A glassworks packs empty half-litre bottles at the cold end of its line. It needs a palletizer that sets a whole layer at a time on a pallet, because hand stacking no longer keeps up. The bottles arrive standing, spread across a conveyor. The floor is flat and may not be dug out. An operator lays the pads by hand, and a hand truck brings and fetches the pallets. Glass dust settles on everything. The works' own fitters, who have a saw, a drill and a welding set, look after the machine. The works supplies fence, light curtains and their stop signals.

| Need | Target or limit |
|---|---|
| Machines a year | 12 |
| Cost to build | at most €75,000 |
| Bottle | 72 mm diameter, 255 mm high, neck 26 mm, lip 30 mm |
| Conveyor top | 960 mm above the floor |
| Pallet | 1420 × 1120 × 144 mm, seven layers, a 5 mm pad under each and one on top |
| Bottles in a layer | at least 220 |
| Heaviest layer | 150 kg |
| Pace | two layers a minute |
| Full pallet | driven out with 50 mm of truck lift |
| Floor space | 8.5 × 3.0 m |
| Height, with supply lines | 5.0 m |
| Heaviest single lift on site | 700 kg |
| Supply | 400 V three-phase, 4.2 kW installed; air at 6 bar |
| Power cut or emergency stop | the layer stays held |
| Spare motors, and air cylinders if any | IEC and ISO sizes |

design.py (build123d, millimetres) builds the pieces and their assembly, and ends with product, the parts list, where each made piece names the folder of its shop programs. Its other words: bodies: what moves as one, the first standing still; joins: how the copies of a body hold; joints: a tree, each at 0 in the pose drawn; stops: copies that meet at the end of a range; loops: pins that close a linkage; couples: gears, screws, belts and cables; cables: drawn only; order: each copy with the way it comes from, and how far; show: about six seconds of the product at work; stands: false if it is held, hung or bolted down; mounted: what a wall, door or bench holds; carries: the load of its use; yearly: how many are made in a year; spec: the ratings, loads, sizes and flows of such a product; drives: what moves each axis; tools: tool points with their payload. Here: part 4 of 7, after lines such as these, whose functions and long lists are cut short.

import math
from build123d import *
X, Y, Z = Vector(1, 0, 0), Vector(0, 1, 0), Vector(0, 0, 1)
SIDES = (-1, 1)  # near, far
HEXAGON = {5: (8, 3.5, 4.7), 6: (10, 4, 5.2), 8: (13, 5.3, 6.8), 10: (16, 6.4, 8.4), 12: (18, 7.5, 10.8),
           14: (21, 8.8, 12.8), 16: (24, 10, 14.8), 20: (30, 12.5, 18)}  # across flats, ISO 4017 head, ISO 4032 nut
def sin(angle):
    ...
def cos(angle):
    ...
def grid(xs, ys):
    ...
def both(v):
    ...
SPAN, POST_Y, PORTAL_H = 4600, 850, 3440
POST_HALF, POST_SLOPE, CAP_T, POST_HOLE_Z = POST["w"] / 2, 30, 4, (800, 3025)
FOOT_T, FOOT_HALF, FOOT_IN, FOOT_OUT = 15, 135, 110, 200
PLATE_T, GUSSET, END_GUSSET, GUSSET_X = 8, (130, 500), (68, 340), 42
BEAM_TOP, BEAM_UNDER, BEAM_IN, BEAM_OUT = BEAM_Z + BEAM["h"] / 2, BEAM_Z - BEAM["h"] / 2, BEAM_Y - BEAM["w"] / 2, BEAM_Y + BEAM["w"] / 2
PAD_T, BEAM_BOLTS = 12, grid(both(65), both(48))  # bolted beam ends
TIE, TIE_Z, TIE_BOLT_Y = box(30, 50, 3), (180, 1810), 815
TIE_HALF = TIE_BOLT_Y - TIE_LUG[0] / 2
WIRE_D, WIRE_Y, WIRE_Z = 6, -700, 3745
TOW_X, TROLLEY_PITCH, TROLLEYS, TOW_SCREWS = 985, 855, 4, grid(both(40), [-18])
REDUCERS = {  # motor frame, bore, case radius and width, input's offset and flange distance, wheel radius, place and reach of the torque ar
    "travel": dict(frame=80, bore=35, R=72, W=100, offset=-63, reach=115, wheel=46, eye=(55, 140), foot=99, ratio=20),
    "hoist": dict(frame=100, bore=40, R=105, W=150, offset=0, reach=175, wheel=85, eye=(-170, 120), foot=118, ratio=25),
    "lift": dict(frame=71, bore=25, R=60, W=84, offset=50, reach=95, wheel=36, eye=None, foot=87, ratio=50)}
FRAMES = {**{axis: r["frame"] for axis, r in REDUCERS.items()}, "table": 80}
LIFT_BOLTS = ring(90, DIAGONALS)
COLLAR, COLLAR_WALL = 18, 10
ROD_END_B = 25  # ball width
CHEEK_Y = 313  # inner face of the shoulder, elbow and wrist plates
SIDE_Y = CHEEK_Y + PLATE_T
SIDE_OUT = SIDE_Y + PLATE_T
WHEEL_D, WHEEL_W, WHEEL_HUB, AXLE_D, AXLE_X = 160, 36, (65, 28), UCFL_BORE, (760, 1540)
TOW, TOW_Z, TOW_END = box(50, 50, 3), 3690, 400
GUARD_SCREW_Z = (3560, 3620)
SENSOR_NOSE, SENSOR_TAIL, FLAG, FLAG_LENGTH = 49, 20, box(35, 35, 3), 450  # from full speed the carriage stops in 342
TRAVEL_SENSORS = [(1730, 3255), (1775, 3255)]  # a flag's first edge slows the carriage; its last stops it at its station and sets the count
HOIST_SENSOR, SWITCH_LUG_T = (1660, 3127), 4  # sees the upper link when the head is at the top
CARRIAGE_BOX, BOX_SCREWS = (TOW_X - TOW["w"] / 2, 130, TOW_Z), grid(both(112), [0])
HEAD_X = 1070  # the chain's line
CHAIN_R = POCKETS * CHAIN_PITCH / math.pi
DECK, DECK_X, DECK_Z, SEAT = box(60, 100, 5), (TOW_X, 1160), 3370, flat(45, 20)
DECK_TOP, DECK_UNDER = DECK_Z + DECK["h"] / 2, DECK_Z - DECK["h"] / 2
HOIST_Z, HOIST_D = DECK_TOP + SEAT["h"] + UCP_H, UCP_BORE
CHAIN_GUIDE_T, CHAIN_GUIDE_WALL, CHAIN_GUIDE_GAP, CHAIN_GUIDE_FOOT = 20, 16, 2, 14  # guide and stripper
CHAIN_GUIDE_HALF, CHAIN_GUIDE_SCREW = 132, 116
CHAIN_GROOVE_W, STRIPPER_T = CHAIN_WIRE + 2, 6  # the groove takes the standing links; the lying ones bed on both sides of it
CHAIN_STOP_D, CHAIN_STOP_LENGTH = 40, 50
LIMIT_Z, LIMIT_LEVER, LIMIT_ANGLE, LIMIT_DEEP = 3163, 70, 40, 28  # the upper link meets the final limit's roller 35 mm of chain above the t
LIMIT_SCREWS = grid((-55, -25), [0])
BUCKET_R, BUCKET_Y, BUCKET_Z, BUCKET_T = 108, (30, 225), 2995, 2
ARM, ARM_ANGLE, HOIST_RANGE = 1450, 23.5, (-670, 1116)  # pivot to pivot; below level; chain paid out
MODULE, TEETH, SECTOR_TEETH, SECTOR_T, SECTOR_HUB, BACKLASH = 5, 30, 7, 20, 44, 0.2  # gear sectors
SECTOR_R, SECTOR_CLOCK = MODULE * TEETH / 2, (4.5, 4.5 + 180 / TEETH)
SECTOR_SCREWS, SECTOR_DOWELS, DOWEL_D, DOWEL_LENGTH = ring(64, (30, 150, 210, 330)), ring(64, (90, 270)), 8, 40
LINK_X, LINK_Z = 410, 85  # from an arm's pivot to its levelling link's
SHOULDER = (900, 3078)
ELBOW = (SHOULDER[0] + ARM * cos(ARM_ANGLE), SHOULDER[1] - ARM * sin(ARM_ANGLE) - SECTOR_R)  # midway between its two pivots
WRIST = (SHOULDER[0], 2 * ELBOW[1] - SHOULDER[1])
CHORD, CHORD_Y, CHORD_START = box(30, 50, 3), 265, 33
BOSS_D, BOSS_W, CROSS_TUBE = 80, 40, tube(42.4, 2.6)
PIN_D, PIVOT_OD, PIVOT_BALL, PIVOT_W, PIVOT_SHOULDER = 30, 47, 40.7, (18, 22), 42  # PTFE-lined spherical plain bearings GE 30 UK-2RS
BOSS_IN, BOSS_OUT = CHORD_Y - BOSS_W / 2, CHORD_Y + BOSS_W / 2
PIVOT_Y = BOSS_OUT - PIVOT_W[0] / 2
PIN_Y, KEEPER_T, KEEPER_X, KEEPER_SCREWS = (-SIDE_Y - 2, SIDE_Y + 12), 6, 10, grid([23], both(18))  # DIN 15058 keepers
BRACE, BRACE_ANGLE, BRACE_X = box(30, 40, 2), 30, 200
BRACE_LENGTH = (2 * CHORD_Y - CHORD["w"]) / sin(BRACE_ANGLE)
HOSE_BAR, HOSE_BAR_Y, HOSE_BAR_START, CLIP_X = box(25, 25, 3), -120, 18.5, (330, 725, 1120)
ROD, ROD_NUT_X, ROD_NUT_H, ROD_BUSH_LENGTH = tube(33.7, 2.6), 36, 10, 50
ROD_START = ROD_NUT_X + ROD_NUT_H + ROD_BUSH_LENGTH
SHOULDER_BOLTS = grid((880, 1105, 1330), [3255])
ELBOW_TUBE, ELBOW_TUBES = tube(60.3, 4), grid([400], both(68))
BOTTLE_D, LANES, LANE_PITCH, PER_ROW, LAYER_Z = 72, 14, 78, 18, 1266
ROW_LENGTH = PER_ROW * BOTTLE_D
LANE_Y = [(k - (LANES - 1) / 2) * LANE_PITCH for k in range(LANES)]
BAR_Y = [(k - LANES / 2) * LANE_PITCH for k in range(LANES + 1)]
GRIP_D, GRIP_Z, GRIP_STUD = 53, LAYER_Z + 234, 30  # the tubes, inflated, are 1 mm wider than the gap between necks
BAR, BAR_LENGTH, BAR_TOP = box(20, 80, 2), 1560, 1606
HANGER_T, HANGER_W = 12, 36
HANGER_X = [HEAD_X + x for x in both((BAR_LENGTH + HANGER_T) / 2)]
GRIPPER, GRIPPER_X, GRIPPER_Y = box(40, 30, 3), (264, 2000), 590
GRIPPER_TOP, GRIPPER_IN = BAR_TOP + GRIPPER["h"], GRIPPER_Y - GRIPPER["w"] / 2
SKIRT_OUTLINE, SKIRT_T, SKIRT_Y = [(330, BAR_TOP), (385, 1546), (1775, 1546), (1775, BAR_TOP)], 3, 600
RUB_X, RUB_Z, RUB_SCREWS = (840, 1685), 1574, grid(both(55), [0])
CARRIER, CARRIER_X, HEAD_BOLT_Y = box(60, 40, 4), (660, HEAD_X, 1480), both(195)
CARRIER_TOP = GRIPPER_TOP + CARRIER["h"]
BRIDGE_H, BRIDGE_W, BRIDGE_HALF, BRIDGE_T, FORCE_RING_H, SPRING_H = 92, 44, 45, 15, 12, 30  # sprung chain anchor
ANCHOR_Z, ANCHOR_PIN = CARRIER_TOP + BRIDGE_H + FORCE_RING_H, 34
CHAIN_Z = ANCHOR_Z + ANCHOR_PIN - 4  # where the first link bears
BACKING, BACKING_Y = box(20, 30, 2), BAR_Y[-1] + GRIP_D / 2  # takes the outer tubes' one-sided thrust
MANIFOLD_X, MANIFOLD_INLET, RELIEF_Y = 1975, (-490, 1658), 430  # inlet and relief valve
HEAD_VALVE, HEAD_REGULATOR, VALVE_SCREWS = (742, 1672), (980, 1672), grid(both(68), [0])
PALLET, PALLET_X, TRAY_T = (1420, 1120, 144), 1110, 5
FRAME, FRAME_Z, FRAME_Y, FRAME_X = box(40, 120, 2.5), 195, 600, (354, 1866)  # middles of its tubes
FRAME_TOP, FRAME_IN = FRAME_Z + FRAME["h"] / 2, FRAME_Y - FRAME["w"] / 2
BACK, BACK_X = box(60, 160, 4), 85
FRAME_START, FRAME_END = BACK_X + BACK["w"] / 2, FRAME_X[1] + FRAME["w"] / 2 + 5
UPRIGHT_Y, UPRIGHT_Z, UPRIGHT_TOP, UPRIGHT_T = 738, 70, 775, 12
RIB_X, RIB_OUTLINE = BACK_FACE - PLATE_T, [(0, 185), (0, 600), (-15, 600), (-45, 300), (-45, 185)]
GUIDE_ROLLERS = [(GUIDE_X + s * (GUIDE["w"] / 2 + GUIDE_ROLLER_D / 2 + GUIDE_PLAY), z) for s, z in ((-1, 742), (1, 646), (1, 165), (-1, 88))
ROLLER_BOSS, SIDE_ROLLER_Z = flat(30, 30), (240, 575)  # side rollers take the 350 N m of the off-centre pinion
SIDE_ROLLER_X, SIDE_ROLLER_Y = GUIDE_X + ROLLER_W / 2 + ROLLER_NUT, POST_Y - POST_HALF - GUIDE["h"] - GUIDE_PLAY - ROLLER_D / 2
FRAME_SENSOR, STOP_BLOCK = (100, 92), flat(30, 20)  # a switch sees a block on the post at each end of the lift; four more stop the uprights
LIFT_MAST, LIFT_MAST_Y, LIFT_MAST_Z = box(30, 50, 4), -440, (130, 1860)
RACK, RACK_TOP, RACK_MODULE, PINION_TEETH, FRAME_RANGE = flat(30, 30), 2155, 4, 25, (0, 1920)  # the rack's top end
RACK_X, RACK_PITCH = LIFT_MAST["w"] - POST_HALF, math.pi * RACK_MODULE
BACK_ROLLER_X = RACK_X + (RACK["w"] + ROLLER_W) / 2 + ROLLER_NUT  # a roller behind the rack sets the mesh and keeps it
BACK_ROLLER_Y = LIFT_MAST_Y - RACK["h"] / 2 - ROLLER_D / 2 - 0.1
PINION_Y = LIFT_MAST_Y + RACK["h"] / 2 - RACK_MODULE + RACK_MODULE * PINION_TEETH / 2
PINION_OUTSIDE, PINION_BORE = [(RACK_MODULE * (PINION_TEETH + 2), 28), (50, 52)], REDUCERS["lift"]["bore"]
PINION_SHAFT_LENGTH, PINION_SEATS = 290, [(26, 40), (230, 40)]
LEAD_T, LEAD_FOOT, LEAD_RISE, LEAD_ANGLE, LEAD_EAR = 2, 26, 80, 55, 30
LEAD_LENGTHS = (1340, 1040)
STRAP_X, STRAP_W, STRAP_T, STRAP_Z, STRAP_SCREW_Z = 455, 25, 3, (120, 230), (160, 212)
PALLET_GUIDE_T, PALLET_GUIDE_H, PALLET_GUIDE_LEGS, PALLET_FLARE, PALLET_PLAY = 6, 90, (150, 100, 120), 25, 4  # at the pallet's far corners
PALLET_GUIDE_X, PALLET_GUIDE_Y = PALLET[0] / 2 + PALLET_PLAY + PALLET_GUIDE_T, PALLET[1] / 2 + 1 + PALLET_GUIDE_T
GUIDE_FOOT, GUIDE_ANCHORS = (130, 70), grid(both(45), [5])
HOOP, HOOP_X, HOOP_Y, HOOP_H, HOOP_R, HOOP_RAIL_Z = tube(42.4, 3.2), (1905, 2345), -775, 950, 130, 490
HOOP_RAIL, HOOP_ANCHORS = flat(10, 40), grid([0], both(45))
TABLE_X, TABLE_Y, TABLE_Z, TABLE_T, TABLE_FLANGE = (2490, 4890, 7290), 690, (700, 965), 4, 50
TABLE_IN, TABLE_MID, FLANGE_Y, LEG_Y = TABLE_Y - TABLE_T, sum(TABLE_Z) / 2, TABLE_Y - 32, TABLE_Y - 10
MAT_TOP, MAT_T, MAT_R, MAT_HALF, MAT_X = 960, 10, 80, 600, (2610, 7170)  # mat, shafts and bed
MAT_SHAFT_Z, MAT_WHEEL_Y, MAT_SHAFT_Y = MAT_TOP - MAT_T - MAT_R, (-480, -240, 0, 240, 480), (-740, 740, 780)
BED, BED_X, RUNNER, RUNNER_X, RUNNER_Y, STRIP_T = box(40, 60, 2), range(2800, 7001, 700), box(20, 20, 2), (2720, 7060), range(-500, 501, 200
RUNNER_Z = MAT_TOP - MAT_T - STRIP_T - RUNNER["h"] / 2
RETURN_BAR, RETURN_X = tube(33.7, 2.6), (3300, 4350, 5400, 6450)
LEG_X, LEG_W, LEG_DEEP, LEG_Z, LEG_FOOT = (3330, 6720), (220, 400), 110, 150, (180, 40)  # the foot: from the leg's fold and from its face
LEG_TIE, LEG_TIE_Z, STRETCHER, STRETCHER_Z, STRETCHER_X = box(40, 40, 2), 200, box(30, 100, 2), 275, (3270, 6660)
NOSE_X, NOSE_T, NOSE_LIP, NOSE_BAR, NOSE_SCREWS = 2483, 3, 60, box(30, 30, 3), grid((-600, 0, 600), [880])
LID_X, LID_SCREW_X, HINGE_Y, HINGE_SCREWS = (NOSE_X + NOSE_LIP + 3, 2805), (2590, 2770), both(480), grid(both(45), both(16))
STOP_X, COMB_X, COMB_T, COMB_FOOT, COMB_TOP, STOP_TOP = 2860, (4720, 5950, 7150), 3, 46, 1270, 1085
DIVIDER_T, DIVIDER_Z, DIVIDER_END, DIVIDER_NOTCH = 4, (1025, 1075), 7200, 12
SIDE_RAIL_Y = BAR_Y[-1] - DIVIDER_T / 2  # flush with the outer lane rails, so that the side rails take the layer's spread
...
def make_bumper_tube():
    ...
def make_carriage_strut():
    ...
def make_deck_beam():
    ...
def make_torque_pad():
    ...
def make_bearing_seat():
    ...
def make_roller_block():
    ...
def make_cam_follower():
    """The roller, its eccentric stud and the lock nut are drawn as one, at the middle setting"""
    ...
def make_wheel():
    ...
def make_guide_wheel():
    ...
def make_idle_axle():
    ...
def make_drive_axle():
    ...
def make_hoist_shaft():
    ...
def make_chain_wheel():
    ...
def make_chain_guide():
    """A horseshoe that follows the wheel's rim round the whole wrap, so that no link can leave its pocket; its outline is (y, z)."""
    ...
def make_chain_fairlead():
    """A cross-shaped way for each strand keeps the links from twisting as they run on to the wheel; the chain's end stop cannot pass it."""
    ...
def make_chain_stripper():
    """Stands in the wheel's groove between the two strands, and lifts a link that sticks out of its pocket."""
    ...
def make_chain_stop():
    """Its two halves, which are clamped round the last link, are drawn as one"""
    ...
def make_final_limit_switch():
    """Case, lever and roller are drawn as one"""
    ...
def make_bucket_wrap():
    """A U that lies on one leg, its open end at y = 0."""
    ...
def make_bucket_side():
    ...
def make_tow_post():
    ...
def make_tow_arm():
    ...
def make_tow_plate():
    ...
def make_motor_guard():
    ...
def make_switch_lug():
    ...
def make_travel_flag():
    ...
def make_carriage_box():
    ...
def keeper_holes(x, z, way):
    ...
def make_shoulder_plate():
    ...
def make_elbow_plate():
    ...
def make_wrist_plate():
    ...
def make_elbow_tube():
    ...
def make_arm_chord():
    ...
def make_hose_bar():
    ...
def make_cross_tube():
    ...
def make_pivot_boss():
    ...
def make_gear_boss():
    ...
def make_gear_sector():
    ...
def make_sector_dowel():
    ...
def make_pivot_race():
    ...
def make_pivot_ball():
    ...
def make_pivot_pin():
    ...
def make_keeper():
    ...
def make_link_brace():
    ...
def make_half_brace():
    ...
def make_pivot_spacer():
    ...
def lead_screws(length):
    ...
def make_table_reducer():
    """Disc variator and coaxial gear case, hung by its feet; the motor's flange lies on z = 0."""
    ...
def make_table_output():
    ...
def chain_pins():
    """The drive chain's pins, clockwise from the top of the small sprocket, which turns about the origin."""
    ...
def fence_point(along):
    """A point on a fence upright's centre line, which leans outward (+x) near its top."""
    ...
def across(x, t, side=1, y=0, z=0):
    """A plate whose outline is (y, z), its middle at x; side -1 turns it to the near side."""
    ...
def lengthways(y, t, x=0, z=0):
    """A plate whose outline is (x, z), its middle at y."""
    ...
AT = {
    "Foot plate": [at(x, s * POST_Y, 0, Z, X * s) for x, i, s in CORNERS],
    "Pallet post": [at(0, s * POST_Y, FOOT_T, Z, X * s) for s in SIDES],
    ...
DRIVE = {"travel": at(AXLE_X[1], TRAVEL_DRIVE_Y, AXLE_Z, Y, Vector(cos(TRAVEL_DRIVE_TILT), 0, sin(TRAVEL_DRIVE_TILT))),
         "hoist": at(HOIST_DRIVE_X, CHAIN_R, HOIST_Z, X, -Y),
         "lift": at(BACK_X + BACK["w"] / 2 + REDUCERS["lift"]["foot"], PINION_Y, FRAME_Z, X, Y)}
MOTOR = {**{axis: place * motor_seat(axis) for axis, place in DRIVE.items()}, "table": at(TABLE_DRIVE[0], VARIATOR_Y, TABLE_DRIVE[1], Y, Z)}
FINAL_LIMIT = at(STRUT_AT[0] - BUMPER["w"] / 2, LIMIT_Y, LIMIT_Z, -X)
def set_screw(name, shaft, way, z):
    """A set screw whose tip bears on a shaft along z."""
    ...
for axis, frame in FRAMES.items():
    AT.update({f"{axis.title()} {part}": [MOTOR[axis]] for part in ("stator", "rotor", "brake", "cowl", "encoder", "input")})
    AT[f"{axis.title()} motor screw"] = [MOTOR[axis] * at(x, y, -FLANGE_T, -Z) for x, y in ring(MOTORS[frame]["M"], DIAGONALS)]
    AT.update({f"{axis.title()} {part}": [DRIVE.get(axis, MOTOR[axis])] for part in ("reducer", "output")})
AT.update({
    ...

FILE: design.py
    "Chain guide": [across(HEAD_X, CHAIN_GUIDE_T, 1, CHAIN_R, HOIST_Z)],
    "Chain guide screw": [at(HEAD_X, CHAIN_R + y, DECK_Z + PAD_T + CHAIN_GUIDE_FOOT) for y in both(CHAIN_GUIDE_SCREW)],
    "Chain fairlead": [at(HEAD_X, CHAIN_R, DECK_Z)],
    "Chain stripper": [across(HEAD_X, STRIPPER_T, 1, CHAIN_R, HOIST_Z)],
    "Chain stop": [at(HEAD_X, 2 * CHAIN_R - CHAIN_STOP_LENGTH / 2, BUCKET_Z + BUCKET_T + CHAIN_STOP_D / 2, Y)],
    "Final limit switch": [FINAL_LIMIT],
    "Limit switch screw": [FINAL_LIMIT * Pos(x, y, LIMIT_DEEP) for x, y in LIMIT_SCREWS],
    "Bucket wrap": [at(HEAD_X - BUCKET_R, BUCKET_Y[1], DECK_UNDER, X, -Y)],
    "Bucket side": [lengthways(y + s * BUCKET_T / 2, BUCKET_T, HEAD_X, DECK_UNDER) for y, s in zip(BUCKET_Y, SIDES)],
    "Tow post": [at(TOW_X, s * (SIDE_Y - TOW["h"] / 2), DECK_TOP) for s in SIDES],
    "Tow arm": [at(TOW_X, WIRE_Y + 10 + PLATE_T, TOW_Z, Y)],
    "Tow plate": [lengthways(WIRE_Y + 10 + PLATE_T / 2, PLATE_T, TOW_X, WIRE_Z)],
    "Tow screw": [at(TOW_X + x, WIRE_Y - 10, WIRE_Z + z, -Y) for x, z in TOW_SCREWS],
    "Motor guard": [lengthways(-SIDE_Y - PLATE_T / 2, PLATE_T)],
    "Motor guard screw": [at(TOW_X, -SIDE_OUT, z, -Y) for z in GUARD_SCREW_Z],
    "Travel flag": [at(x + start - HEAD_X, BEAM_IN - FLAG["w"] / 2, z, X) for (x, z), start in zip(TRAVEL_SENSORS, (PALLET_X, PICK_X - FLAG_LENGTH))],
    "Proximity switch": [*[at(x, SIDE_Y, z, -Y) for x, z in TRAVEL_SENSORS], at(FRAME_SENSOR[0], UPRIGHT_Y, FRAME_SENSOR[1], -Y),
                         at(HOIST_SENSOR[0], SIDE_OUT + SWITCH_LUG_T, HOIST_SENSOR[1], Y)],
    "Switch lug": [lengthways(SIDE_OUT + SWITCH_LUG_T / 2, SWITCH_LUG_T, *HOIST_SENSOR)],
    "Carriage box": [at(*CARRIAGE_BOX, -X)],
    "Carriage box screw": [at(*CARRIAGE_BOX, -X) * at(x, y, 4) for x, y in BOX_SCREWS],
})

PIVOTS = [(*SHOULDER, 1), (SHOULDER[0] + LINK_X, SHOULDER[1] + LINK_Z, -1),  # x, z, and the side on which the keeper lies
          (ELBOW[0], ELBOW[1] + SECTOR_R, 1), (ELBOW[0] + LINK_X, ELBOW[1] + SECTOR_R + LINK_Z, -1), (ELBOW[0], ELBOW[1] - SECTOR_R, 1), (*WRIST, 1)]
ROD_PIVOTS = [(WRIST[0] + LINK_X, WRIST[1] - LINK_Z), (ELBOW[0] + LINK_X, ELBOW[1] - SECTOR_R - LINK_Z)]
UPPER_ARM = Pos(SHOULDER[0], 0, SHOULDER[1]) * Rot(0, ARM_ANGLE, 0)
LOWER_ARM = Pos(WRIST[0], 0, WRIST[1]) * Rot(0, -ARM_ANGLE, 0)
UPPER_LINK, LOWER_LINK = Pos(LINK_X, 0, LINK_Z) * UPPER_ARM, Pos(LINK_X, 0, -LINK_Z) * LOWER_ARM
GEAR_BOSSES = [at(x, s * BOSS_IN, z, Y * s, Vector(sin(clock), 0, way * cos(clock))) for (x, z, _), clock, way in zip(PIVOTS[2::2], SECTOR_CLOCK, SIDES)
               for s in SIDES]
ROD_ENDS = [LOWER_LINK * at(x, s * CHORD_Y, 0, Y * s, X * way) for s in SIDES for x, way in ((0, 1), (ARM, -1))]
BRACE_CROSS = UPPER_LINK * Pos(BRACE_X + BRACE_LENGTH * cos(BRACE_ANGLE) / 2, 0, 0)
CLIPS = [arm * at(x, HOSE_BAR_Y - HOSE_BAR["w"] / 2, 0, -Y) for arm in (UPPER_ARM, LOWER_ARM) for x in CLIP_X]

AT.update({
    "Shoulder plate": [lengthways(s * (CHEEK_Y + PLATE_T / 2), PLATE_T) for s in SIDES],
    "Shoulder bolt": [at(x, s * SIDE_OUT, z, Y * s) for s in SIDES for x, z in SHOULDER_BOLTS],
    "Shoulder nut": [at(x, s * CHEEK_Y, z, Y * -s) for s in SIDES for x, z in SHOULDER_BOLTS],
    "Elbow plate": [lengthways(s * (CHEEK_Y + PLATE_T / 2), PLATE_T) for s in SIDES],
    "Elbow tube": [at(ELBOW[0] + x, -CHEEK_Y, ELBOW[1] + z, Y) for x, z in ELBOW_TUBES],
    "Wrist plate": [lengthways(s * (CHEEK_Y + PLATE_T / 2), PLATE_T) for s in SIDES],
    "Arm chord": [arm * at(CHORD_START, s * CHORD_Y, 0, X) for arm in (UPPER_ARM, UPPER_LINK, LOWER_ARM) for s in SIDES],
    "Cross tube": [at(x, -BOSS_IN, z, Y) for x, z, _ in PIVOTS],
    "Pivot boss": [at(PIVOTS[k][0], s * BOSS_IN, PIVOTS[k][1], Y * s) for k in (0, 1, 3, 5) for s in SIDES],
    "Gear boss": GEAR_BOSSES,
    "Gear sector": [hub * Pos(0, 0, BOSS_W) for hub in GEAR_BOSSES],
    "Sector screw": [hub * Pos(x, y, BOSS_W + SECTOR_T) for hub in GEAR_BOSSES for x, y in SECTOR_SCREWS],
    "Sector dowel": [hub * Pos(x, y, BOSS_W + SECTOR_T - DOWEL_LENGTH) for hub in GEAR_BOSSES for x, y in SECTOR_DOWELS],
    "Pivot race": [at(x, s * PIVOT_Y, z, Y * s) for x, z, _ in PIVOTS for s in SIDES],
    "Pivot ball": [at(x, s * PIVOT_Y, z, Y * s) for x, z, _ in PIVOTS for s in SIDES],
    "Pivot spacer": [at(x, s * (PIVOT_Y + PIVOT_W[1] / 2), z, Y * s) for x, z, _ in PIVOTS for s in SIDES],
    "Pivot pin": [at(x, PIN_Y[0], z, Y, X * way) for x, z, way in PIVOTS],
    "Keeper": [at(x, SIDE_Y, z, Y, X * way) for x, z, way in PIVOTS],
    "Keeper screw": [at(x, SIDE_Y + KEEPER_T, z, Y) for pivot in PIVOTS for x, z in keeper_holes(*pivot)],
    "Link brace": [BRACE_CROSS * Rot(0, 0, BRACE_ANGLE) * at(-BRACE_LENGTH / 2, 0, 0, X)],
    "Half brace": [BRACE_CROSS * Rot(0, 0, turn - BRACE_ANGLE) * at(-BRACE_LENGTH / 2, 0, 0, X, -Y) for turn in (0, 180)],
    "Hose bar": [arm * at(HOSE_BAR_START, HOSE_BAR_Y, 0, X) for arm in (UPPER_ARM, LOWER_ARM)],
    "Hose clip": CLIPS,
    "Hose clip screw": [clip * Pos(0, 0, 24) for clip in CLIPS],
    "Levelling rod": [LOWER_LINK * at(ROD_START, s * CHORD_Y, 0, X) for s in SIDES],
    "Rod bush": [end * at(ROD_NUT_X + ROD_NUT_H, 0, 0, X) for end in ROD_ENDS],
    "Rod lock nut": [end * at(ROD_NUT_X + ROD_NUT_H, 0, 0, -X) for end in ROD_ENDS],
    **{name: [end * at(0, 0, 0, -X) for end in ROD_ENDS] for name in ("Rod end", "Rod end ball")},
    "Rod spacer": [end * Pos(0, 0, ROD_END_B / 2) for end in ROD_ENDS],
    "Rod bolt": [end * Pos(0, 0, SIDE_Y - CHORD_Y) for end in ROD_ENDS],
    "Rod nut": [end * at(0, 0, -ROD_END_B / 2, -Z) for end in ROD_ENDS],
})

HEAD_DEVICES = [at(x, -SIDE_Y, z, -Y) for x, z in (HEAD_VALVE, HEAD_REGULATOR)]

AT.update({
    "Carrier tube": [at(x, -CHEEK_Y, GRIPPER_TOP + CARRIER["h"] / 2, Y) for x in CARRIER_X],
    "Anchor bridge": [at(HEAD_X, 0, CARRIER_TOP + BRIDGE_H, -Z)],
    "Bridge leg": [lengthways(s * (BRIDGE_HALF - PLATE_T), PLATE_T, HEAD_X, CARRIER_TOP) for s in SIDES],
    "Force ring": [at(HEAD_X, 0, CARRIER_TOP + BRIDGE_H)],
    "Chain anchor": [at(HEAD_X, 0, ANCHOR_Z)],
    "Anchor spring": [at(HEAD_X, 0, CARRIER_TOP + BRIDGE_H - BRIDGE_T, -Z)],
    "Anchor nut": [at(HEAD_X, 0, CARRIER_TOP + BRIDGE_H - BRIDGE_T - SPRING_H, -Z)],
    "Anchor lock nut": [at(HEAD_X, 0, CARRIER_TOP + BRIDGE_H - BRIDGE_T - SPRING_H - HEXAGON[16][2], -Z)],
    "Lift chain": [at(HEAD_X, 0, CHAIN_Z)],
    "Gripper side": [at(GRIPPER_X[0], s * GRIPPER_Y, BAR_TOP + GRIPPER["h"] / 2, X) for s in SIDES],
    "Gripper end": [at(x, -GRIPPER_IN, BAR_TOP + GRIPPER["h"] / 2, Y) for x in HANGER_X],
    "Gripper cross": [at(x, -GRIPPER_IN, BAR_TOP + GRIPPER["h"] / 2, Y) for x in CARRIER_X[::2]],
    "Head bolt": [at(x, y, CARRIER_TOP) for x, y in grid(CARRIER_X[::2], HEAD_BOLT_Y)],
    "Head nut": [at(x, y, BAR_TOP, -Z) for x, y in grid(CARRIER_X[::2], HEAD_BOLT_Y)],
    "Skirt": [lengthways(s * (SKIRT_Y - SKIRT_T / 2), SKIRT_T) for s in SIDES],
    "Rubbing plate": [at(x, s * SKIRT_Y, RUB_Z, Y * s) for s in SIDES for x in RUB_X],
    "Rubbing plate screw": [at(x + dx, s * (SKIRT_Y + SKIRT_T), RUB_Z, Y * s) for s in SIDES for x in RUB_X for dx, _ in RUB_SCREWS],
    "Backing rail": [at(HEAD_X - (ROW_LENGTH + BOTTLE_D) / 2, s * (BACKING_Y + BACKING["w"] / 2), GRIP_Z, X) for s in SIDES],
    "Backing lug": [across(x, PLATE_T, s) for s in SIDES for x in CARRIER_X[::2]],
    "Carrier bar": [at(HEAD_X - BAR_LENGTH / 2, y, BAR_TOP - BAR["h"] / 2, X) for y in BAR_Y],
    "Tube hanger": [across(x, HANGER_T, 1, y, GRIP_Z) for y in BAR_Y for x in HANGER_X],
    "Hanger screw": [at(x, y, GRIPPER_TOP) for y in BAR_Y for x in HANGER_X],
    "Grip tube": [at(HEAD_X, y, GRIP_Z, X) for y in BAR_Y],
    "Grip core": [at(HEAD_X, y, GRIP_Z, X) for y in BAR_Y],
    "Grip nut": [at(HEAD_X + s * (BAR_LENGTH / 2 + HANGER_T), y, GRIP_Z, X * s) for y in BAR_Y for s in SIDES],
    "Manifold": [at(MANIFOLD_X, 0, BAR_TOP)],
    "Relief valve": [at(MANIFOLD_X, RELIEF_Y, BAR_TOP)],
    "Manifold screw": [at(MANIFOLD_X, s * GRIPPER_Y, GRIPPER_TOP) for s in SIDES],
    "Grip valve": HEAD_DEVICES[:1],
    "Grip regulator": HEAD_DEVICES[1:],
    "Valve screw": [place * at(x, y, 4) for place in HEAD_DEVICES for x, y in VALVE_SCREWS],
    "Bottle row": [at(x, y, z) for x, z in ((HEAD_X, LAYER_Z), (PICK_X, MAT_TOP), *[(GATE_FACE + k * (ROW_LENGTH + 2), MAT_TOP) for k in (0.5, 1.5)])
                   for y in LANE_Y],
})

PINION = at(RACK_X + 3, PINION_Y, FRAME_Z, X, -Y)
LONG_LEADS = [at(PALLET_X, s * FRAME_Y, FRAME_TOP, Z, X * s) for s in SIDES]
SHORT_LEADS = [at(x, 0, FRAME_TOP, Z, Y * -s) for x, s in zip(FRAME_X, SIDES)]

SIDE_ROLLERS = [at(SIDE_ROLLER_X, s * SIDE_ROLLER_Y, z, -X, Z) for s in SIDES for z in SIDE_ROLLER_Z]
BACK_ROLLER = at(BACK_ROLLER_X, BACK_ROLLER_Y, FRAME_Z, -X, Z)
GUIDE_FEET = [at(PALLET_X + s * (PALLET_GUIDE_X - 80), PALLET_GUIDE_Y + GUIDE_FOOT[1] / 2, 0) for s in SIDES]
AT["Cam follower"] += [*SIDE_ROLLERS, BACK_ROLLER]

AT.update({
    "Lift output": [DRIVE["lift"] * Rot(0, 0, 180)],
    "Frame side": [at(FRAME_START, s * FRAME_Y, FRAME_Z, X) for s in SIDES],
    "Frame end": [at(x, -FRAME_IN, FRAME_Z, Y, -X) for x in FRAME_X],
    "Frame cap": [at(FRAME_END, s * FRAME_Y, FRAME_Z, X) for s in SIDES],
    "Frame strap": [at(STRAP_X, -FRAME_Y - FRAME["w"] / 2, 0, -Y)],
    "Strap screw": [at(STRAP_X, -FRAME_Y - FRAME["w"] / 2 - STRAP_T, z, -Y) for z in STRAP_SCREW_Z],
    "Back beam": [at(BACK_X, -UPRIGHT_Y, FRAME_Z, Y)],
    "Frame upright": [lengthways(s * (UPRIGHT_Y + UPRIGHT_T / 2), UPRIGHT_T) for s in SIDES],
    "Stop block": [*[at(POST_HALF, s * (UPRIGHT_Y + UPRIGHT_T), FOOT_T) for s in SIDES],
                   *[at(POST_HALF, POST_Y - POST_HALF + 1 + STOP_BLOCK["h"] / 2, FRAME_SENSOR[1] + z, X, Z) for z in FRAME_RANGE],
                   *[at(38, s * (POST_Y - POST_HALF), UPRIGHT_TOP + FRAME_RANGE[1] + STOP_BLOCK["w"] / 2, Y * -s, Z) for s in SIDES]],
    "Upright rib": [across(RIB_X + PLATE_T / 2, PLATE_T, s, s * UPRIGHT_Y) for s in SIDES],
    "Side roller boss": [roller * at(0, 0, 0, -Z) for roller in SIDE_ROLLERS],
    "Back roller boss": [BACK_ROLLER * at(0, 0, 0, -Z)],
    "Guide roller": [at(x, s * (UPRIGHT_Y + UPRIGHT_T), z, Y * s) for s in SIDES for x, z in GUIDE_ROLLERS],
    "Guide roller bolt": [at(x, s * UPRIGHT_Y, z, Y * -s) for s in SIDES for x, z in GUIDE_ROLLERS],
    "Long lead in": LONG_LEADS,
    "Short lead in": SHORT_LEADS,
    "Lead in screw": [lead * Pos(x, 0, LEAD_T) for leads, length in zip((LONG_LEADS, SHORT_LEADS), LEAD_LENGTHS) for lead in leads
                      for x in lead_screws(length)],
    "Mast tie": [at(-POST_HALF - TIE["w"] / 2, -TIE_HALF, z, Y) for z in TIE_Z],
    "Tie lug": [at(-POST_HALF, y, z, -X) for z in TIE_Z for y in both(TIE_BOLT_Y)],
    "Tie bolt": [at(-POST_HALF - PLATE_T, y, z, -X) for y, z in grid(both(TIE_BOLT_Y), TIE_Z)],
    "Lift mast": [at(RACK_X - LIFT_MAST["w"] / 2, LIFT_MAST_Y, LIFT_MAST_Z[0])],
    "Rack": [at(RACK_X + RACK["w"] / 2, LIFT_MAST_Y, LIFT_MAST_Z[0])],
    "Lift reducer screw": [DRIVE["lift"] * at(x, y, -REDUCERS["lift"]["foot"] - BACK["w"], -Z) for x, y in LIFT_BOLTS],
    "Pinion": [PINION],
    "Pinion shaft": [PINION],
    "Pinion key": [PINION * Pos(0, 0, z) for z, _ in PINION_SEATS],
    "Pinion set screw": [PINION * set_screw("Pinion set screw", PINION_BORE, -Y, (PINION_OUTSIDE[0][1] + PINION_OUTSIDE[1][1]) / 2)],
    "Pallet": [at(PALLET_X, 0, 0)],
    "Layer pad": [at(PALLET_X, 0, PALLET[2])],
    "Pallet guide": [at(PALLET_X + s * PALLET_GUIDE_X, PALLET_GUIDE_Y, PALLET_GUIDE_H / 2, X * -s, Z * -s) for s in SIDES],
    "Guide foot": GUIDE_FEET,
    **{name: [foot * Pos(x, y, z) for foot in GUIDE_FEET for x, y in GUIDE_ANCHORS] for name, z in (("Guide anchor", 0), ("Guide anchor nut", PLATE_T))},
    "Guard hoop": [at(HOOP_X[0], HOOP_Y, PLATE_T)],
    "Hoop rail": [at(HOOP_X[0] + HOOP["d"] / 2, HOOP_Y, HOOP_RAIL_Z, X)],
    "Hoop foot": [at(x, HOOP_Y, 0) for x in HOOP_X],
    **{name: [at(x, HOOP_Y + y, z) for x in HOOP_X for _, y in HOOP_ANCHORS] for name, z in (("Hoop anchor", 0), ("Hoop anchor nut", PLATE_T))},
})
AT["Collar set screw"] = [AT[f"{axis.title()} output"][0] * set_screw("Collar set screw", r["bore"], -Y, (r["W"] + COLLAR) / 2) for axis, r in REDUCERS.items()]

CHAIN_PLANE = at(TABLE_DRIVE[0], SPROCKET_Y, TABLE_DRIVE[1], Y, Vector(MAT_X[0] - TABLE_DRIVE[0], 0, DRIVE_DROP))
SPROCKETS = [CHAIN_PLANE * at(x, 0, 0, Z, chain_pins()[k] - X * x) for x, k in ((0, 0), (DRIVE_CENTRES, DRIVE_LINKS // 2 - 4))]
MAT_SHAFTS = [Pos(x - MAT_X[0], MAT_SHAFT_Y[0] - SPROCKET_Y, 0) * SPROCKETS[1] for x in MAT_X]
MAT_WHEELS = [shaft * Pos(0, 0, y - MAT_SHAFT_Y[0]) for shaft in MAT_SHAFTS for y in MAT_WHEEL_Y]
COVER_FACE = CHAIN_PLANE * Pos(0, 0, TABLE_Y + COVER_DEEP - SPROCKET_Y)
FEET = [(x - LEG_FOOT[0], s * (LEG_Y - LEG_FOOT[1]), s) for s in SIDES for x in LEG_X]
FENCES = [at(x, s * (TABLE_Y + FENCE_GAP + FENCE["d"] / 2), FENCE_Z[0], Z, Y * s) for s in SIDES for x in FENCE_X]
GATES = [at(x, s * GATE_Y, TABLE_Z[1], Z, X * s) for x in (GATE_X, PARTING_X) for s in SIDES]
GATE_BARS = list(zip((GATE_X, PARTING_X), GATE_Z))
SENSOR_CASE = at(SENSOR_BOX[0], -TABLE_Y - SIDE_POST["h"] - TRUNK["w"] - TABLE_T, SENSOR_BOX[1], -Y)
TABLE_DEVICES = [(at(ISLAND[0], -TABLE_Y, ISLAND[1], -Y), ISLAND_SCREWS), (at(TABLE_BOX[0], -LEG_Y, TABLE_BOX[1], -Y), TABLE_BOX_SCREWS),
                 (SENSOR_CASE, SENSOR_BOX_SCREWS)]

AT.update({
    **{f"{side} {part} side": [at(x, s * TABLE_Y, TABLE_MID, Y * -s)] for side, s in (("Near", -1), ("Far", 1))
       for part, x in zip(("pick", "infeed"), TABLE_X)},
    **{f"{side} leg": [at(x, s * LEG_Y, TABLE_Z[0], Y * -s, Z * -s) for x in LEG_X] for side, s in (("Near", -1), ("Far", 1))},
    "Bed tube": [at(x, -TABLE_IN, RUNNER_Z - (RUNNER["h"] + BED["h"]) / 2, Y) for x in BED_X],
    "Runner": [at(RUNNER_X[0], y, RUNNER_Z, X) for y in RUNNER_Y],
    "Wear strip": [at(RUNNER_X[0], y, RUNNER_Z, X) for y in RUNNER_Y],
    "Return bar": [at(x, -TABLE_IN, MAT_SHAFT_Z - MAT_R - MAT_T - RETURN_BAR["d"] / 2, Y) for x in RETURN_X],
    "Leg pad": [at(x, y, LEG_Z - PAD_T * (s < 0), Z * -s) for x, y, s in FEET],
    "Leg tie": [at(x - LEG_FOOT[0], TABLE_T - LEG_Y, LEG_TIE_Z, Y) for x in LEG_X],
    "Levelling foot": [at(x, y, 0) for x, y, s in FEET],
    "Foot nut": [at(x, y, LEG_Z - PAD_T, -Z) for x, y, s in FEET],
    "Stretcher": [at(STRETCHER_X[0] - 25, s * (LEG_Y + STRETCHER["w"] / 2), STRETCHER_Z, X, Y * -s) for s in SIDES],
    "Stretcher cap": [at(x + 25 * end, s * (LEG_Y + STRETCHER["w"] / 2), STRETCHER_Z, X * end) for s in SIDES for x, end in zip(STRETCHER_X, SIDES)],
    "Stretcher screw": [at(x, s * (LEG_Y + STRETCHER["w"]), STRETCHER_Z + z, Y * s) for s in SIDES for x, z in grid(STRETCHER_X, both(28))],
    "Head shaft": MAT_SHAFTS[:1],
    "Tail shaft": MAT_SHAFTS[1:],
    "Mat key": [MAT_SHAFTS[0] * Pos(0, 0, z) for z, _ in MAT_SEATS],
    "Sprocket key": [MAT_SHAFTS[0] * Pos(0, 0, HEAD_SEATS[-1][0])],
    "Mat sprocket": MAT_WHEELS,
    "Sprocket set screw": [*[wheel * set_screw("Sprocket set screw", AXLE_D, -X, 20) for wheel in SPROCKETS],
                           *[wheel * set_screw("Sprocket set screw", AXLE_D, -X, 21) for wheel in MAT_WHEELS]],
    "Mat": [at(sum(MAT_X) / 2, 0, MAT_SHAFT_Z)],
    "Drive hanger": [at(TABLE_DRIVE[0] + x + s * HANGER_TUBE["w"] / 2, TABLE_T - LEG_Y, TABLE_Z[0] - HANGER_TUBE["h"] / 2, Y)
                     for x, s in zip(DRIVE_PLATE, SIDES)],
    "Drive plate": [at(TABLE_DRIVE[0], VARIATOR_Y, TABLE_Z[0] - HANGER_TUBE["h"])],
    "Variator nut": [at(TABLE_DRIVE[0] + x, VARIATOR_Y + y, TABLE_Z[0] - HANGER_TUBE["h"] + PAD_T) for x, y in VARIATOR_FEET],
    "Cover back": [lengthways(TABLE_Y - TABLE_T / 2, TABLE_T, *TABLE_DRIVE)],
    "Steady arm": [lengthways(STEADY_Y - PAD_T / 2, PAD_T, MAT_X[0], MAT_SHAFT_Z)],
    "Shaft steady": [lengthways(STEADY_Y + STEADY_T / 2, STEADY_T, MAT_X[0], MAT_SHAFT_Z)],
    **{name: [at(MAT_X[0] + x, STEADY_Y + STEADY_T + under, MAT_SHAFT_Z + z, Y) for x, z in STEADY_SCREWS]
       for name, under in (("Steady washer", 0), ("Steady screw", STEADY_WASHER_T))},
    "Table output": [Pos(0, VARIATOR_Y - SPROCKET_Y, 0) * SPROCKETS[0]],
    "Variator wheel": [MOTOR["table"] * at(-45, -50, 90, -Y)],
    "Variator screw": [at(TABLE_DRIVE[0] + x, VARIATOR_Y + y, TABLE_Z[0] - HANGER_TUBE["h"] - 12, -Z) for x, y in VARIATOR_FEET],
    "Drive chain": [CHAIN_PLANE],
    "Small sprocket": SPROCKETS[:1],
    "Large sprocket": SPROCKETS[1:],
    "Cover band": [COVER_FACE * at(DRIVE_CENTRES / 2, -COVER_R, 0, Y, -Z)],
    "Cover face": [COVER_FACE],
    "Cover screw": [COVER_FACE * Pos(x, 0, COVER_T) for x in COVER_SCREW_X],
    "Nose bar": [at(NOSE_X + NOSE_T + NOSE_BAR["w"] / 2, -TABLE_IN, NOSE_SCREWS[0][1], Y),
                 at(DEAD_PLATE_X[1] - NOSE_T - NOSE_BAR["w"] / 2, -TABLE_IN, NOSE_SCREWS[0][1], Y, -X)],
    "Dead plate": [at(DEAD_PLATE_X[1], 0, 0, -X, -Y)],
    "Nose cover": [at(NOSE_X, 0, 0, X)],
    "Nose lid": [at(0, 0, TABLE_Z[1])],
    "Nose screw": [*[at(x, y, z, X * s) for x, s in zip((NOSE_X, DEAD_PLATE_X[1]), SIDES) for y, z in NOSE_SCREWS],
                   *[at(x, y, TABLE_Z[1] + NOSE_T) for x, y in grid(LID_SCREW_X, both(FLANGE_Y))]],
    "End stop": [at(STOP_X, 0, 0, -X, -Y)],
    "Stop bar": [at(STOP_X - COMB_T - STOP_BAR["w"] / 2, -STOP_BAR_HALF, sum(DIVIDER_Z) / 2, Y)],
    "Lane comb": [at(x, 0, 0, -X, -Y) for x in COMB_X],
    "Lane rail": [lengthways(y, DIVIDER_T) for y in BAR_Y],
    "Comb screw": [at(x - COMB_FOOT + 16, y, TABLE_Z[1] + COMB_T) for x, y in grid((STOP_X, *COMB_X), both(FLANGE_Y))],
    "Side post": [at(x, s * (TABLE_Y + SIDE_POST["h"] / 2), SIDE_POST_Z[0]) for s in SIDES for x in SIDE_POST_X],
    "Side post screw": [at(x, s * (TABLE_Y + SIDE_POST["h"]), z, Y * s) for s in SIDES for x, z in grid(SIDE_POST_X, WEB_SCREW_Z)],
    "Side bar": [at(TRUNK_X[0], s * (TABLE_Y + SIDE_POST["h"] + TRUNK["w"] / 2), TRUNK_Z, X) for s in SIDES],
    "Side rail": [at(SIDE_RAIL_X[0], s * (SIDE_RAIL_Y + SIDE_RAIL["w"] / 2), SIDE_RAIL_Z, X) for s in SIDES],
    "Side rod": [at(x + SIDE_ROD_PLAY, s * (SIDE_RAIL_Y + SIDE_RAIL["w"]), SIDE_RAIL_Z, Y * s) for s in SIDES for x in SIDE_POST_X],
    "Side rod screw": [at(x + SIDE_ROD_PLAY - SIDE_ROD["d"] / 2 - BOLTS["Side rod screw"][1], s * (TABLE_Y + SIDE_POST["h"] / 2), SIDE_RAIL_Z, -X)
                       for s in SIDES for x in SIDE_POST_X],
    "Photocell": [at(x, -TABLE_Y - SIDE_POST["h"], PHOTOCELL_Z, -Y) for x in SIDE_POST_X[1:]],
    "Fence upright": FENCES,
    "Fence rod": [at(*((upright * Pos(fence_point(along))).position + X * FENCE["d"] / 2), X) for upright in FENCES[::2] for along in FENCE_ROD_AT],
    "Fence plug": [upright * end for upright in FENCES
                   for end in (at(0, 0, 0, -Z), Pos(fence_point(FENCE_Z[1] - FENCE_Z[0] + FENCE_TIP)) * Rot(0, FENCE_LEAN, 0))],
    "Fence spacer": [at(x, s * TABLE_Y, z, Y * s) for s in SIDES for x, z in grid(FENCE_X, WEB_SCREW_Z)],
    "Fence screw": [at(x, s * (TABLE_Y + FENCE_GAP + FENCE["d"]), z, Y * s) for s in SIDES for x, z in grid(FENCE_X, WEB_SCREW_Z)],
    "Gate bracket": GATES,
    "Gate cylinder": GATES,
    "Gate piston": GATES,
    "Gate throttle": [at(x, s * (GATE_Y - CYLINDER_HALF), TABLE_Z[1] + PORT_Z, Y * -s, -X) for x in (GATE_X, PARTING_X) for s in SIDES],
    "Cylinder screw": [gate * Pos(x, y, PLATE_T) for gate in GATES for x, y in CYLINDER_SCREWS],
    "Gate bracket screw": [gate * Pos(x, y, PLATE_T) for gate in GATES for x, y in grid(GATE_BRACKET_X, [FLANGE_Y - GATE_Y])],
    "Gate stud": [gate * Pos(0, 0, CYLINDER_WH) for gate in GATES[:2]],
    "Parting stud": [gate * Pos(0, 0, CYLINDER_WH) for gate in GATES[2:]],
    "Gate bar": [at(x, -GATE_Y - 20, z, Y) for x, z in GATE_BARS],
    "Gate comb": [at(GATE_X + GATE["w"] / 2, 0, 0, X)],
    "Parting comb": [at(PARTING_X + GATE["w"] / 2, 0, 0, X)],
    "Gate screw": [at(x, s * GATE_Y, z + GATE["h"] / 2) for x, z in GATE_BARS for s in SIDES],
    "Sensor bar": [at(COMB_X[1] - SENSOR_BAR["w"] / 2, -SENSOR_BAR_HALF, COMB_TOP + SENSOR_BAR["h"] / 2, Y)],
    "Lane sensor": [at(LANE_SENSOR_X, y, COMB_TOP + SENSOR_BAR["h"]) for y in LANE_SENSOR_Y],
    "Sensor box": [SENSOR_CASE],
    "Sensor box window": [SENSOR_CASE * Pos(0, 0, SENSOR_BOX_SIZE[2])],
    "Sensor box plate": [SENSOR_CASE * Pos(0, 0, -TABLE_T)],
    "Valve island": [TABLE_DEVICES[0][0]],
    "Table box": [TABLE_DEVICES[1][0]],
    "Box plate": [lengthways(TABLE_T / 2 - LEG_Y, TABLE_T, *TABLE_BOX)],
    "Table device screw": [place * Pos(x, y, 4) for place, screws in TABLE_DEVICES for x, y in screws],
})

CASE, DOOR = at(CABINET_X, CABINET_Y, CABINET_Z, -Y), at(CABINET_X, DOOR_Y, CABINET_Z, -Y)
ENTRIES = [*[CASE * at(x, -CABINET[1] / 2, y, -Y) for x, y in GLANDS], CASE * at(INLET[0], CABINET[1] / 2, INLET[1], Y),
           CASE * at(GUARD_SOCKET[0], -CABINET[1] / 2, GUARD_SOCKET[1], -Y)]
VENTS = [CASE * at(FAN_AT[0], -CABINET[1] / 2, FAN_AT[1], -Y), CASE * at(CABINET[0] / 2, *OUTLET_AT, X)]
HINGES = [*[at(LID_X[0] - 1.5, y, TABLE_Z[1] + NOSE_T, Z, Y) for y in HINGE_Y], *[CASE * at(CABINET[0] / 2, z, DOOR_HINGE_Y, X) for z in DOOR_HINGE_Z]]

AT.update({
    "Cabinet bracket": [CASE * at(-CABINET[0] / 2, z, -BRACKET["w"] / 2, X, Z) for z in BRACKET_Z],
    "Cabinet shell": [CASE],
    "Cabinet floor": [at(CABINET_X, CABINET_Y, CABINET_Z - CABINET[1] / 2)],
    "Cabinet roof": [at(CABINET_X, CABINET_Y, CABINET_Z + CABINET[1] / 2 - CABINET_T)],
    "Door tab": [CASE * at(x, z, CABINET[2] - PLATE_T, Z, X * -x) for x, z in DOOR_SCREWS],
    "Door gasket": [CASE * Pos(0, 0, CABINET[2])],
    "Cabinet door": [DOOR * Rot(0, 180, 0)],
    "Door screw": [DOOR * Pos(x, z) for x, z in DOOR_SCREWS],
    "Hinge": HINGES,
    "Hinge leaf": HINGES,
    "Filter fan": VENTS[:1],
    "Outlet filter": VENTS[1:],
    "Bonding stud": [CASE * Pos(*SHELL_STUD, CABINET_T), DOOR * at(*DOOR_STUD, -CABINET_T, -Z)],
    "Cable grip": [at(DUCT_X, -POST_Y - POST_HALF - DUCT["h"] / 2, z) for z in (CABINET_Z + CABINET[1] / 2, DUCT_TOP - 20)],
    "Hinge screw": [hinge * Pos(x, y, 5) for hinge in HINGES for x, y in HINGE_SCREWS],
    "Mounting panel": [CASE * Pos(0, 0, CABINET_T + PANEL_GAP)],
    "Earth stud": [CASE * Pos(*EARTH_STUD, PANEL_FACE)],
    "Panel spacer": [CASE * Pos(x, z, CABINET_T) for x, z in PANEL_SCREWS],
    "Panel screw": [CASE * Pos(x, z, PANEL_FACE) for x, z in PANEL_SCREWS],
    "Cabinet screw": [CASE * Pos(x, z, CABINET_T) for x, z in CABINET_SCREWS],
    "Din rail": [CASE * Pos(sum(PANEL_X) / 2, z, PANEL_FACE) for z in DIN_Z],
    "Din rail screw": [CASE * Pos(sum(PANEL_X) / 2 + x, z, PANEL_FACE + 1) for x, z in grid(both(DIN_LENGTH / 2 - 15), DIN_Z)],
    **{name: [CASE * Pos(x, DIN_Z[rail], PANEL_FACE) for x in places] for name, (_, rail, places) in MODULES.items()},
    "Push button": [DOOR * Pos(x, z) for x, z in BUTTONS],
    "Stop button": [DOOR * Pos(*STOP_BUTTON)],
    "Isolator": [DOOR * Pos(*ISOLATOR)],
    "Contact block": [DOOR * at(x, z, -CABINET_T, -Z) for x, z in (*BUTTONS, STOP_BUTTON)],
    "Isolator block": [DOOR * at(*ISOLATOR, -CABINET_T, -Z)],
    "Cable gland": ENTRIES[:2],
    "Mains inlet": ENTRIES[2:3],
    "Guard socket": ENTRIES[3:],
    "Gland nut": [entry * at(0, 0, -CABINET_T, -Z) for entry in ENTRIES],
    "Cable duct": [at(DUCT_X, -POST_Y - POST_HALF - DUCT["h"] / 2, DUCT_TOP, -Z)],
})
for name, screws, under in (("Carrier sleeve", ["Head bolt"], 0), ("Cross sleeve", ["Head nut"], 0),
                            ("Hanger sleeve", ["Hanger screw", "Manifold screw"], 0),
                            ("Reducer sleeve", ["Lift reducer screw"], 0), ("Stretcher sleeve", ["Stretcher screw"], 0), ("Gate sleeve", ["Gate screw"], 0),
                            ("Cover sleeve", ["Cover screw"], COVER_T), ("Door sleeve", ["Door screw"], CABINET_T)):
    AT[name] = [place * at(0, 0, -under, -Z) for screw in screws for place in AT[screw]]

RIVETED = {  # screws that go into rivet nuts, and how much lies under their heads
    "Tie bolt": PLATE_T, "Motor guard screw": PLATE_T, "Carriage box screw": 4, "Hose clip screw": 24, "Rubbing plate screw": SKIRT_T, "Lead in screw": LEAD_T,
    "Stretcher screw": STRETCHER["w"], "Cover screw": COVER_DEEP + COVER_T, "Nose screw": NOSE_T, "Comb screw": COMB_T,
    "Side post screw": SIDE_POST["h"], "Fence screw": FENCE_GAP + FENCE["d"], "Gate bracket screw": PLATE_T, "Table device screw": 4,
    "Hinge screw": 5, "Din rail screw": 1, "Earth stud": 0, "Limit switch screw": LIMIT_DEEP, "Strap screw": STRAP_T}
NUTS_OF = {}
for screw, grip in RIVETED.items():
    name = f"Rivet nut M{BOLTS.get(screw, [6])[0]}"
    first = len(AT.setdefault(name, []))
    AT[name] += [place * Pos(0, 0, -grip) for place in AT[screw]]
    NUTS_OF[screw] = [f"{name}-{n + 1}" for n in range(first, len(AT[name]))]


def copies(name, piece):
    return [place * piece for place in AT[name]]


if __name__ == "__main__":
    assembly = Compound(children=[
        *copies("Foot plate", make_foot_plate()),  # Foot plate
        *copies("Pallet post", make_pallet_post()),  # Pallet post
        *copies("Table post", make_table_post()),  # Table post
        *copies("Post cap", make_post_cap()),  # Post cap
        *copies("Foot gusset", make_foot_gusset()),  # Foot gusset
        *copies("End gusset", make_end_gusset()),  # End gusset
        *copies("Cross beam", make_cross_beam()),  # Cross beam
        *copies("Outer corner plate", make_outer_corner_plate()),  # Outer corner plate
        *copies("Inner corner plate", make_inner_corner_plate()),  # Inner corner plate
        *copies("Knee brace", make_knee_brace()),  # Knee brace
        *copies("Knee pad", make_knee_pad()),  # Knee pad
        *copies("Knee lug", make_knee_lug()),  # Knee lug
        *copies("Knee bolt", make_bolt("Knee bolt")),  # Knee bolt
        *copies("Long beam", make_long_beam()),  # Long beam
        *copies("Beam end plate", make_beam_end_plate()),  # Beam end plate
        *copies("Beam bolt", make_bolt("Beam bolt")),  # Beam bolt
        *copies("Beam nut", make_nut("Beam nut")),  # Beam nut
        *copies("Rail", make_rail()),  # Rail
        *copies("Buffer lug", make_buffer_lug()),  # Buffer lug
        *copies("Buffer", make_buffer()),  # Buffer
        *copies("Floor tie", make_floor_tie()),  # Floor tie
        *copies("Guide bar", make_guide_bar()),  # Guide bar
        *copies("Post anchor", make_post_anchor()),  # Post anchor
        *copies("Post anchor nut", make_nut("Post anchor nut")),  # Post anchor nut
        *copies("Festoon mast", make_festoon_mast()),  # Festoon mast
        *copies("Mast rib", make_mast_rib()),  # Mast rib
        *copies("Festoon wire", make_festoon_wire()),  # Festoon wire
        *copies("Wire nut", make_nut("Wire nut")),  # Wire nut
        *copies("Trolley", make_trolley()),  # Trolley
        *copies("Festoon clamp", make_festoon_clamp()),  # Festoon clamp
        *copies("Wire screw", make_bolt("Wire screw")),  # Wire screw
        *copies("Air pipe", make_air_pipe()),  # Air pipe
        *copies("Pipe clamp", make_pipe_clamp()),  # Pipe clamp
        *copies("Pipe clamp screw", make_bolt("Pipe clamp screw")),  # Pipe clamp screw
        *copies("Air unit", make_air_unit()),  # Air unit
        *copies("Carriage side", make_carriage_side()),  # Carriage side
        *copies("Bumper tube", make_bumper_tube()),  # Bumper tube
        *copies("Carriage strut", make_carriage_strut()),  # Carriage strut
        *copies("Deck beam", make_deck_beam()),  # Deck beam
        *copies("Bearing seat", make_bearing_seat()),  # Bearing seat
        *copies("Roller block", make_roller_block()),  # Roller block
        *copies("Cam follower", make_cam_follower()),  # Cam follower
        *copies("Idle axle", make_idle_axle()),  # Idle axle
        *copies("Drive axle", make_drive_axle()),  # Drive axle
        *copies("Wheel", make_wheel()),  # Wheel
        *copies("Guide wheel", make_guide_wheel()),  # Guide wheel
        *copies("Axle key", make_key("Axle key")),  # Axle key
        *copies("Wheel set screw", make_set_screw("Wheel set screw")),  # Wheel set screw
        *copies("Flange unit", make_ucfl_housing()),  # Flange unit
        *copies("Flange unit race", make_ucfl_outer_ring()),  # Flange unit race
        *copies("Flange unit ring", make_ucfl_inner_ring()),  # Flange unit ring
        *copies("Ring set screw", make_set_screw("Ring set screw")),  # Ring set screw
        *copies("Flange unit bolt", make_bolt("Flange unit bolt")),  # Flange unit bolt
        *copies("Flange unit nut", make_nut("Flange unit nut")),  # Flange unit nut
        *copies("Collar set screw", make_set_screw("Collar set screw")),  # Collar set screw
        *copies("Torque pad", make_torque_pad()),  # Torque pad
        *copies("Torque arm screw", make_bolt("Torque arm screw")),  # Torque arm screw
        *copies("Hoist shaft", make_hoist_shaft()),  # Hoist shaft
        *copies("Hoist key", make_key("Hoist key")),  # Hoist key
        *copies("Chain wheel", make_chain_wheel()),  # Chain wheel
        *copies("Chain wheel set screw", make_set_screw("Chain wheel set screw")),  # Chain wheel set screw
        *copies("Pillow block", make_ucp_housing()),  # Pillow block
        *copies("Pillow block race", make_ucp_outer_ring()),  # Pillow block race
        *copies("Pillow block ring", make_ucp_inner_ring()),  # Pillow block ring
        *copies("Pillow block bolt", make_bolt("Pillow block bolt")),  # Pillow block bolt
        *copies("Chain guide", make_chain_guide()),  # Chain guide
        *copies("Chain guide screw", make_bolt("Chain guide screw")),  # Chain guide screw
        *copies("Chain fairlead", make_chain_fairlead()),  # Chain fairlead
        *copies("Chain stripper", make_chain_stripper()),  # Chain stripper
        *copies("Chain stop", make_chain_stop()),  # Chain stop
        *copies("Final limit switch", make_final_limit_switch()),  # Final limit switch
        *copies("Limit switch screw", make_bolt("Limit switch screw")),  # Limit switch screw
        *copies("Bucket wrap", make_bucket_wrap()),  # Bucket wrap
        *copies("Bucket side", make_bucket_side()),  # Bucket side
        *copies("Tow post", make_tow_post()),  # Tow post
        *copies("Tow arm", make_tow_arm()),  # Tow arm
        *copies("Tow plate", make_tow_plate()),  # Tow plate
        *copies("Tow screw", make_bolt("Tow screw")),  # Tow screw
        *copies("Motor guard", make_motor_guard()),  # Motor guard
        *copies("Motor guard screw", make_bolt("Motor guard screw")),  # Motor guard screw
        *copies("Switch lug", make_switch_lug()),  # Switch lug
        *copies("Travel flag", make_travel_flag()),  # Travel flag
        *copies("Proximity switch", make_proximity_switch()),  # Proximity switch
        *copies("Carriage box", make_carriage_box()),  # Carriage box
        *copies("Carriage box screw", make_bolt("Carriage box screw")),  # Carriage box screw
        *copies("Travel stator", motor_stator(FRAMES["travel"])),  # Travel stator
        *copies("Travel rotor", motor_rotor(FRAMES["travel"])),  # Travel rotor
        *copies("Travel brake", motor_brake(FRAMES["travel"])),  # Travel brake
        *copies("Travel cowl", motor_cowl(FRAMES["travel"])),  # Travel cowl
        *copies("Travel encoder", motor_encoder(FRAMES["travel"])),  # Travel encoder
        *copies("Travel motor screw", make_bolt("Travel motor screw")),  # Travel motor screw
        *copies("Travel reducer", reducer_case("travel")),  # Travel reducer
        *copies("Travel output", reducer_wheel("travel")),  # Travel output
        *copies("Travel input", reducer_input("travel")),  # Travel input
        *copies("Hoist stator", motor_stator(FRAMES["hoist"])),  # Hoist stator
        *copies("Hoist rotor", motor_rotor(FRAMES["hoist"])),  # Hoist rotor
        *copies("Hoist brake", motor_brake(FRAMES["hoist"])),  # Hoist brake
        *copies("Hoist cowl", motor_cowl(FRAMES["hoist"])),  # Hoist cowl
        *copies("Hoist encoder", motor_encoder(FRAMES["hoist"])),  # Hoist encoder
        *copies("Hoist motor screw", make_bolt("Hoist motor screw")),  # Hoist motor screw
        *copies("Hoist reducer", reducer_case("hoist")),  # Hoist reducer
        *copies("Hoist output", reducer_wheel("hoist")),  # Hoist output
        *copies("Hoist input", reducer_input("hoist")),  # Hoist input
        *copies("Lift stator", motor_stator(FRAMES["lift"])),  # Lift stator
        *copies("Lift rotor", motor_rotor(FRAMES["lift"])),  # Lift rotor
        *copies("Lift brake", motor_brake(FRAMES["lift"])),  # Lift brake
        *copies("Lift cowl", motor_cowl(FRAMES["lift"])),  # Lift cowl
        *copies("Lift encoder", motor_encoder(FRAMES["lift"])),  # Lift encoder
        *copies("Lift motor screw", make_bolt("Lift motor screw")),  # Lift motor screw
        *copies("Lift reducer", reducer_case("lift")),  # Lift reducer
        *copies("Lift output", reducer_wheel("lift")),  # Lift output
        *copies("Lift input", reducer_input("lift")),  # Lift input
        *copies("Table stator", motor_stator(FRAMES["table"])),  # Table stator
        *copies("Table rotor", motor_rotor(FRAMES["table"])),  # Table rotor
        *copies("Table brake", motor_brake(FRAMES["table"])),  # Table brake

        *copies("Table cowl", motor_cowl(FRAMES["table"])),  # Table cowl
        *copies("Table encoder", motor_encoder(FRAMES["table"])),  # Table encoder
        *copies("Table motor screw", make_bolt("Table motor screw")),  # Table motor screw
        *copies("Table reducer", make_table_reducer()),  # Table reducer
        *copies("Table output", make_table_output()),  # Table output
        *copies("Table input", input_shaft(FRAMES["table"], 60, 100)),  # Table input
        *copies("Shoulder plate", make_shoulder_plate()),  # Shoulder plate
        *copies("Shoulder bolt", make_bolt("Shoulder bolt")),  # Shoulder bolt
        *copies("Shoulder nut", make_nut("Shoulder nut")),  # Shoulder nut
        *copies("Elbow plate", make_elbow_plate()),  # Elbow plate
        *copies("Elbow tube", make_elbow_tube()),  # Elbow tube
        *copies("Wrist plate", make_wrist_plate()),  # Wrist plate
        *copies("Arm chord", make_arm_chord()),  # Arm chord
        *copies("Cross tube", make_cross_tube()),  # Cross tube
        *copies("Pivot boss", make_pivot_boss()),  # Pivot boss
        *copies("Gear boss", make_gear_boss()),  # Gear boss
        *copies("Gear sector", make_gear_sector()),  # Gear sector
        *copies("Sector screw", make_bolt("Sector screw")),  # Sector screw
        *copies("Sector dowel", make_sector_dowel()),  # Sector dowel
        *copies("Pivot race", make_pivot_race()),  # Pivot race
        *copies("Pivot ball", make_pivot_ball()),  # Pivot ball
        *copies("Pivot spacer", make_pivot_spacer()),  # Pivot spacer
        *copies("Pivot pin", make_pivot_pin()),  # Pivot pin
        *copies("Keeper", make_keeper()),  # Keeper
        *copies("Keeper screw", make_bolt("Keeper screw")),  # Keeper screw
        *copies("Link brace", make_link_brace()),  # Link brace
        *copies("Half brace", make_half_brace()),  # Half brace
        *copies("Hose bar", make_hose_bar()),  # Hose bar
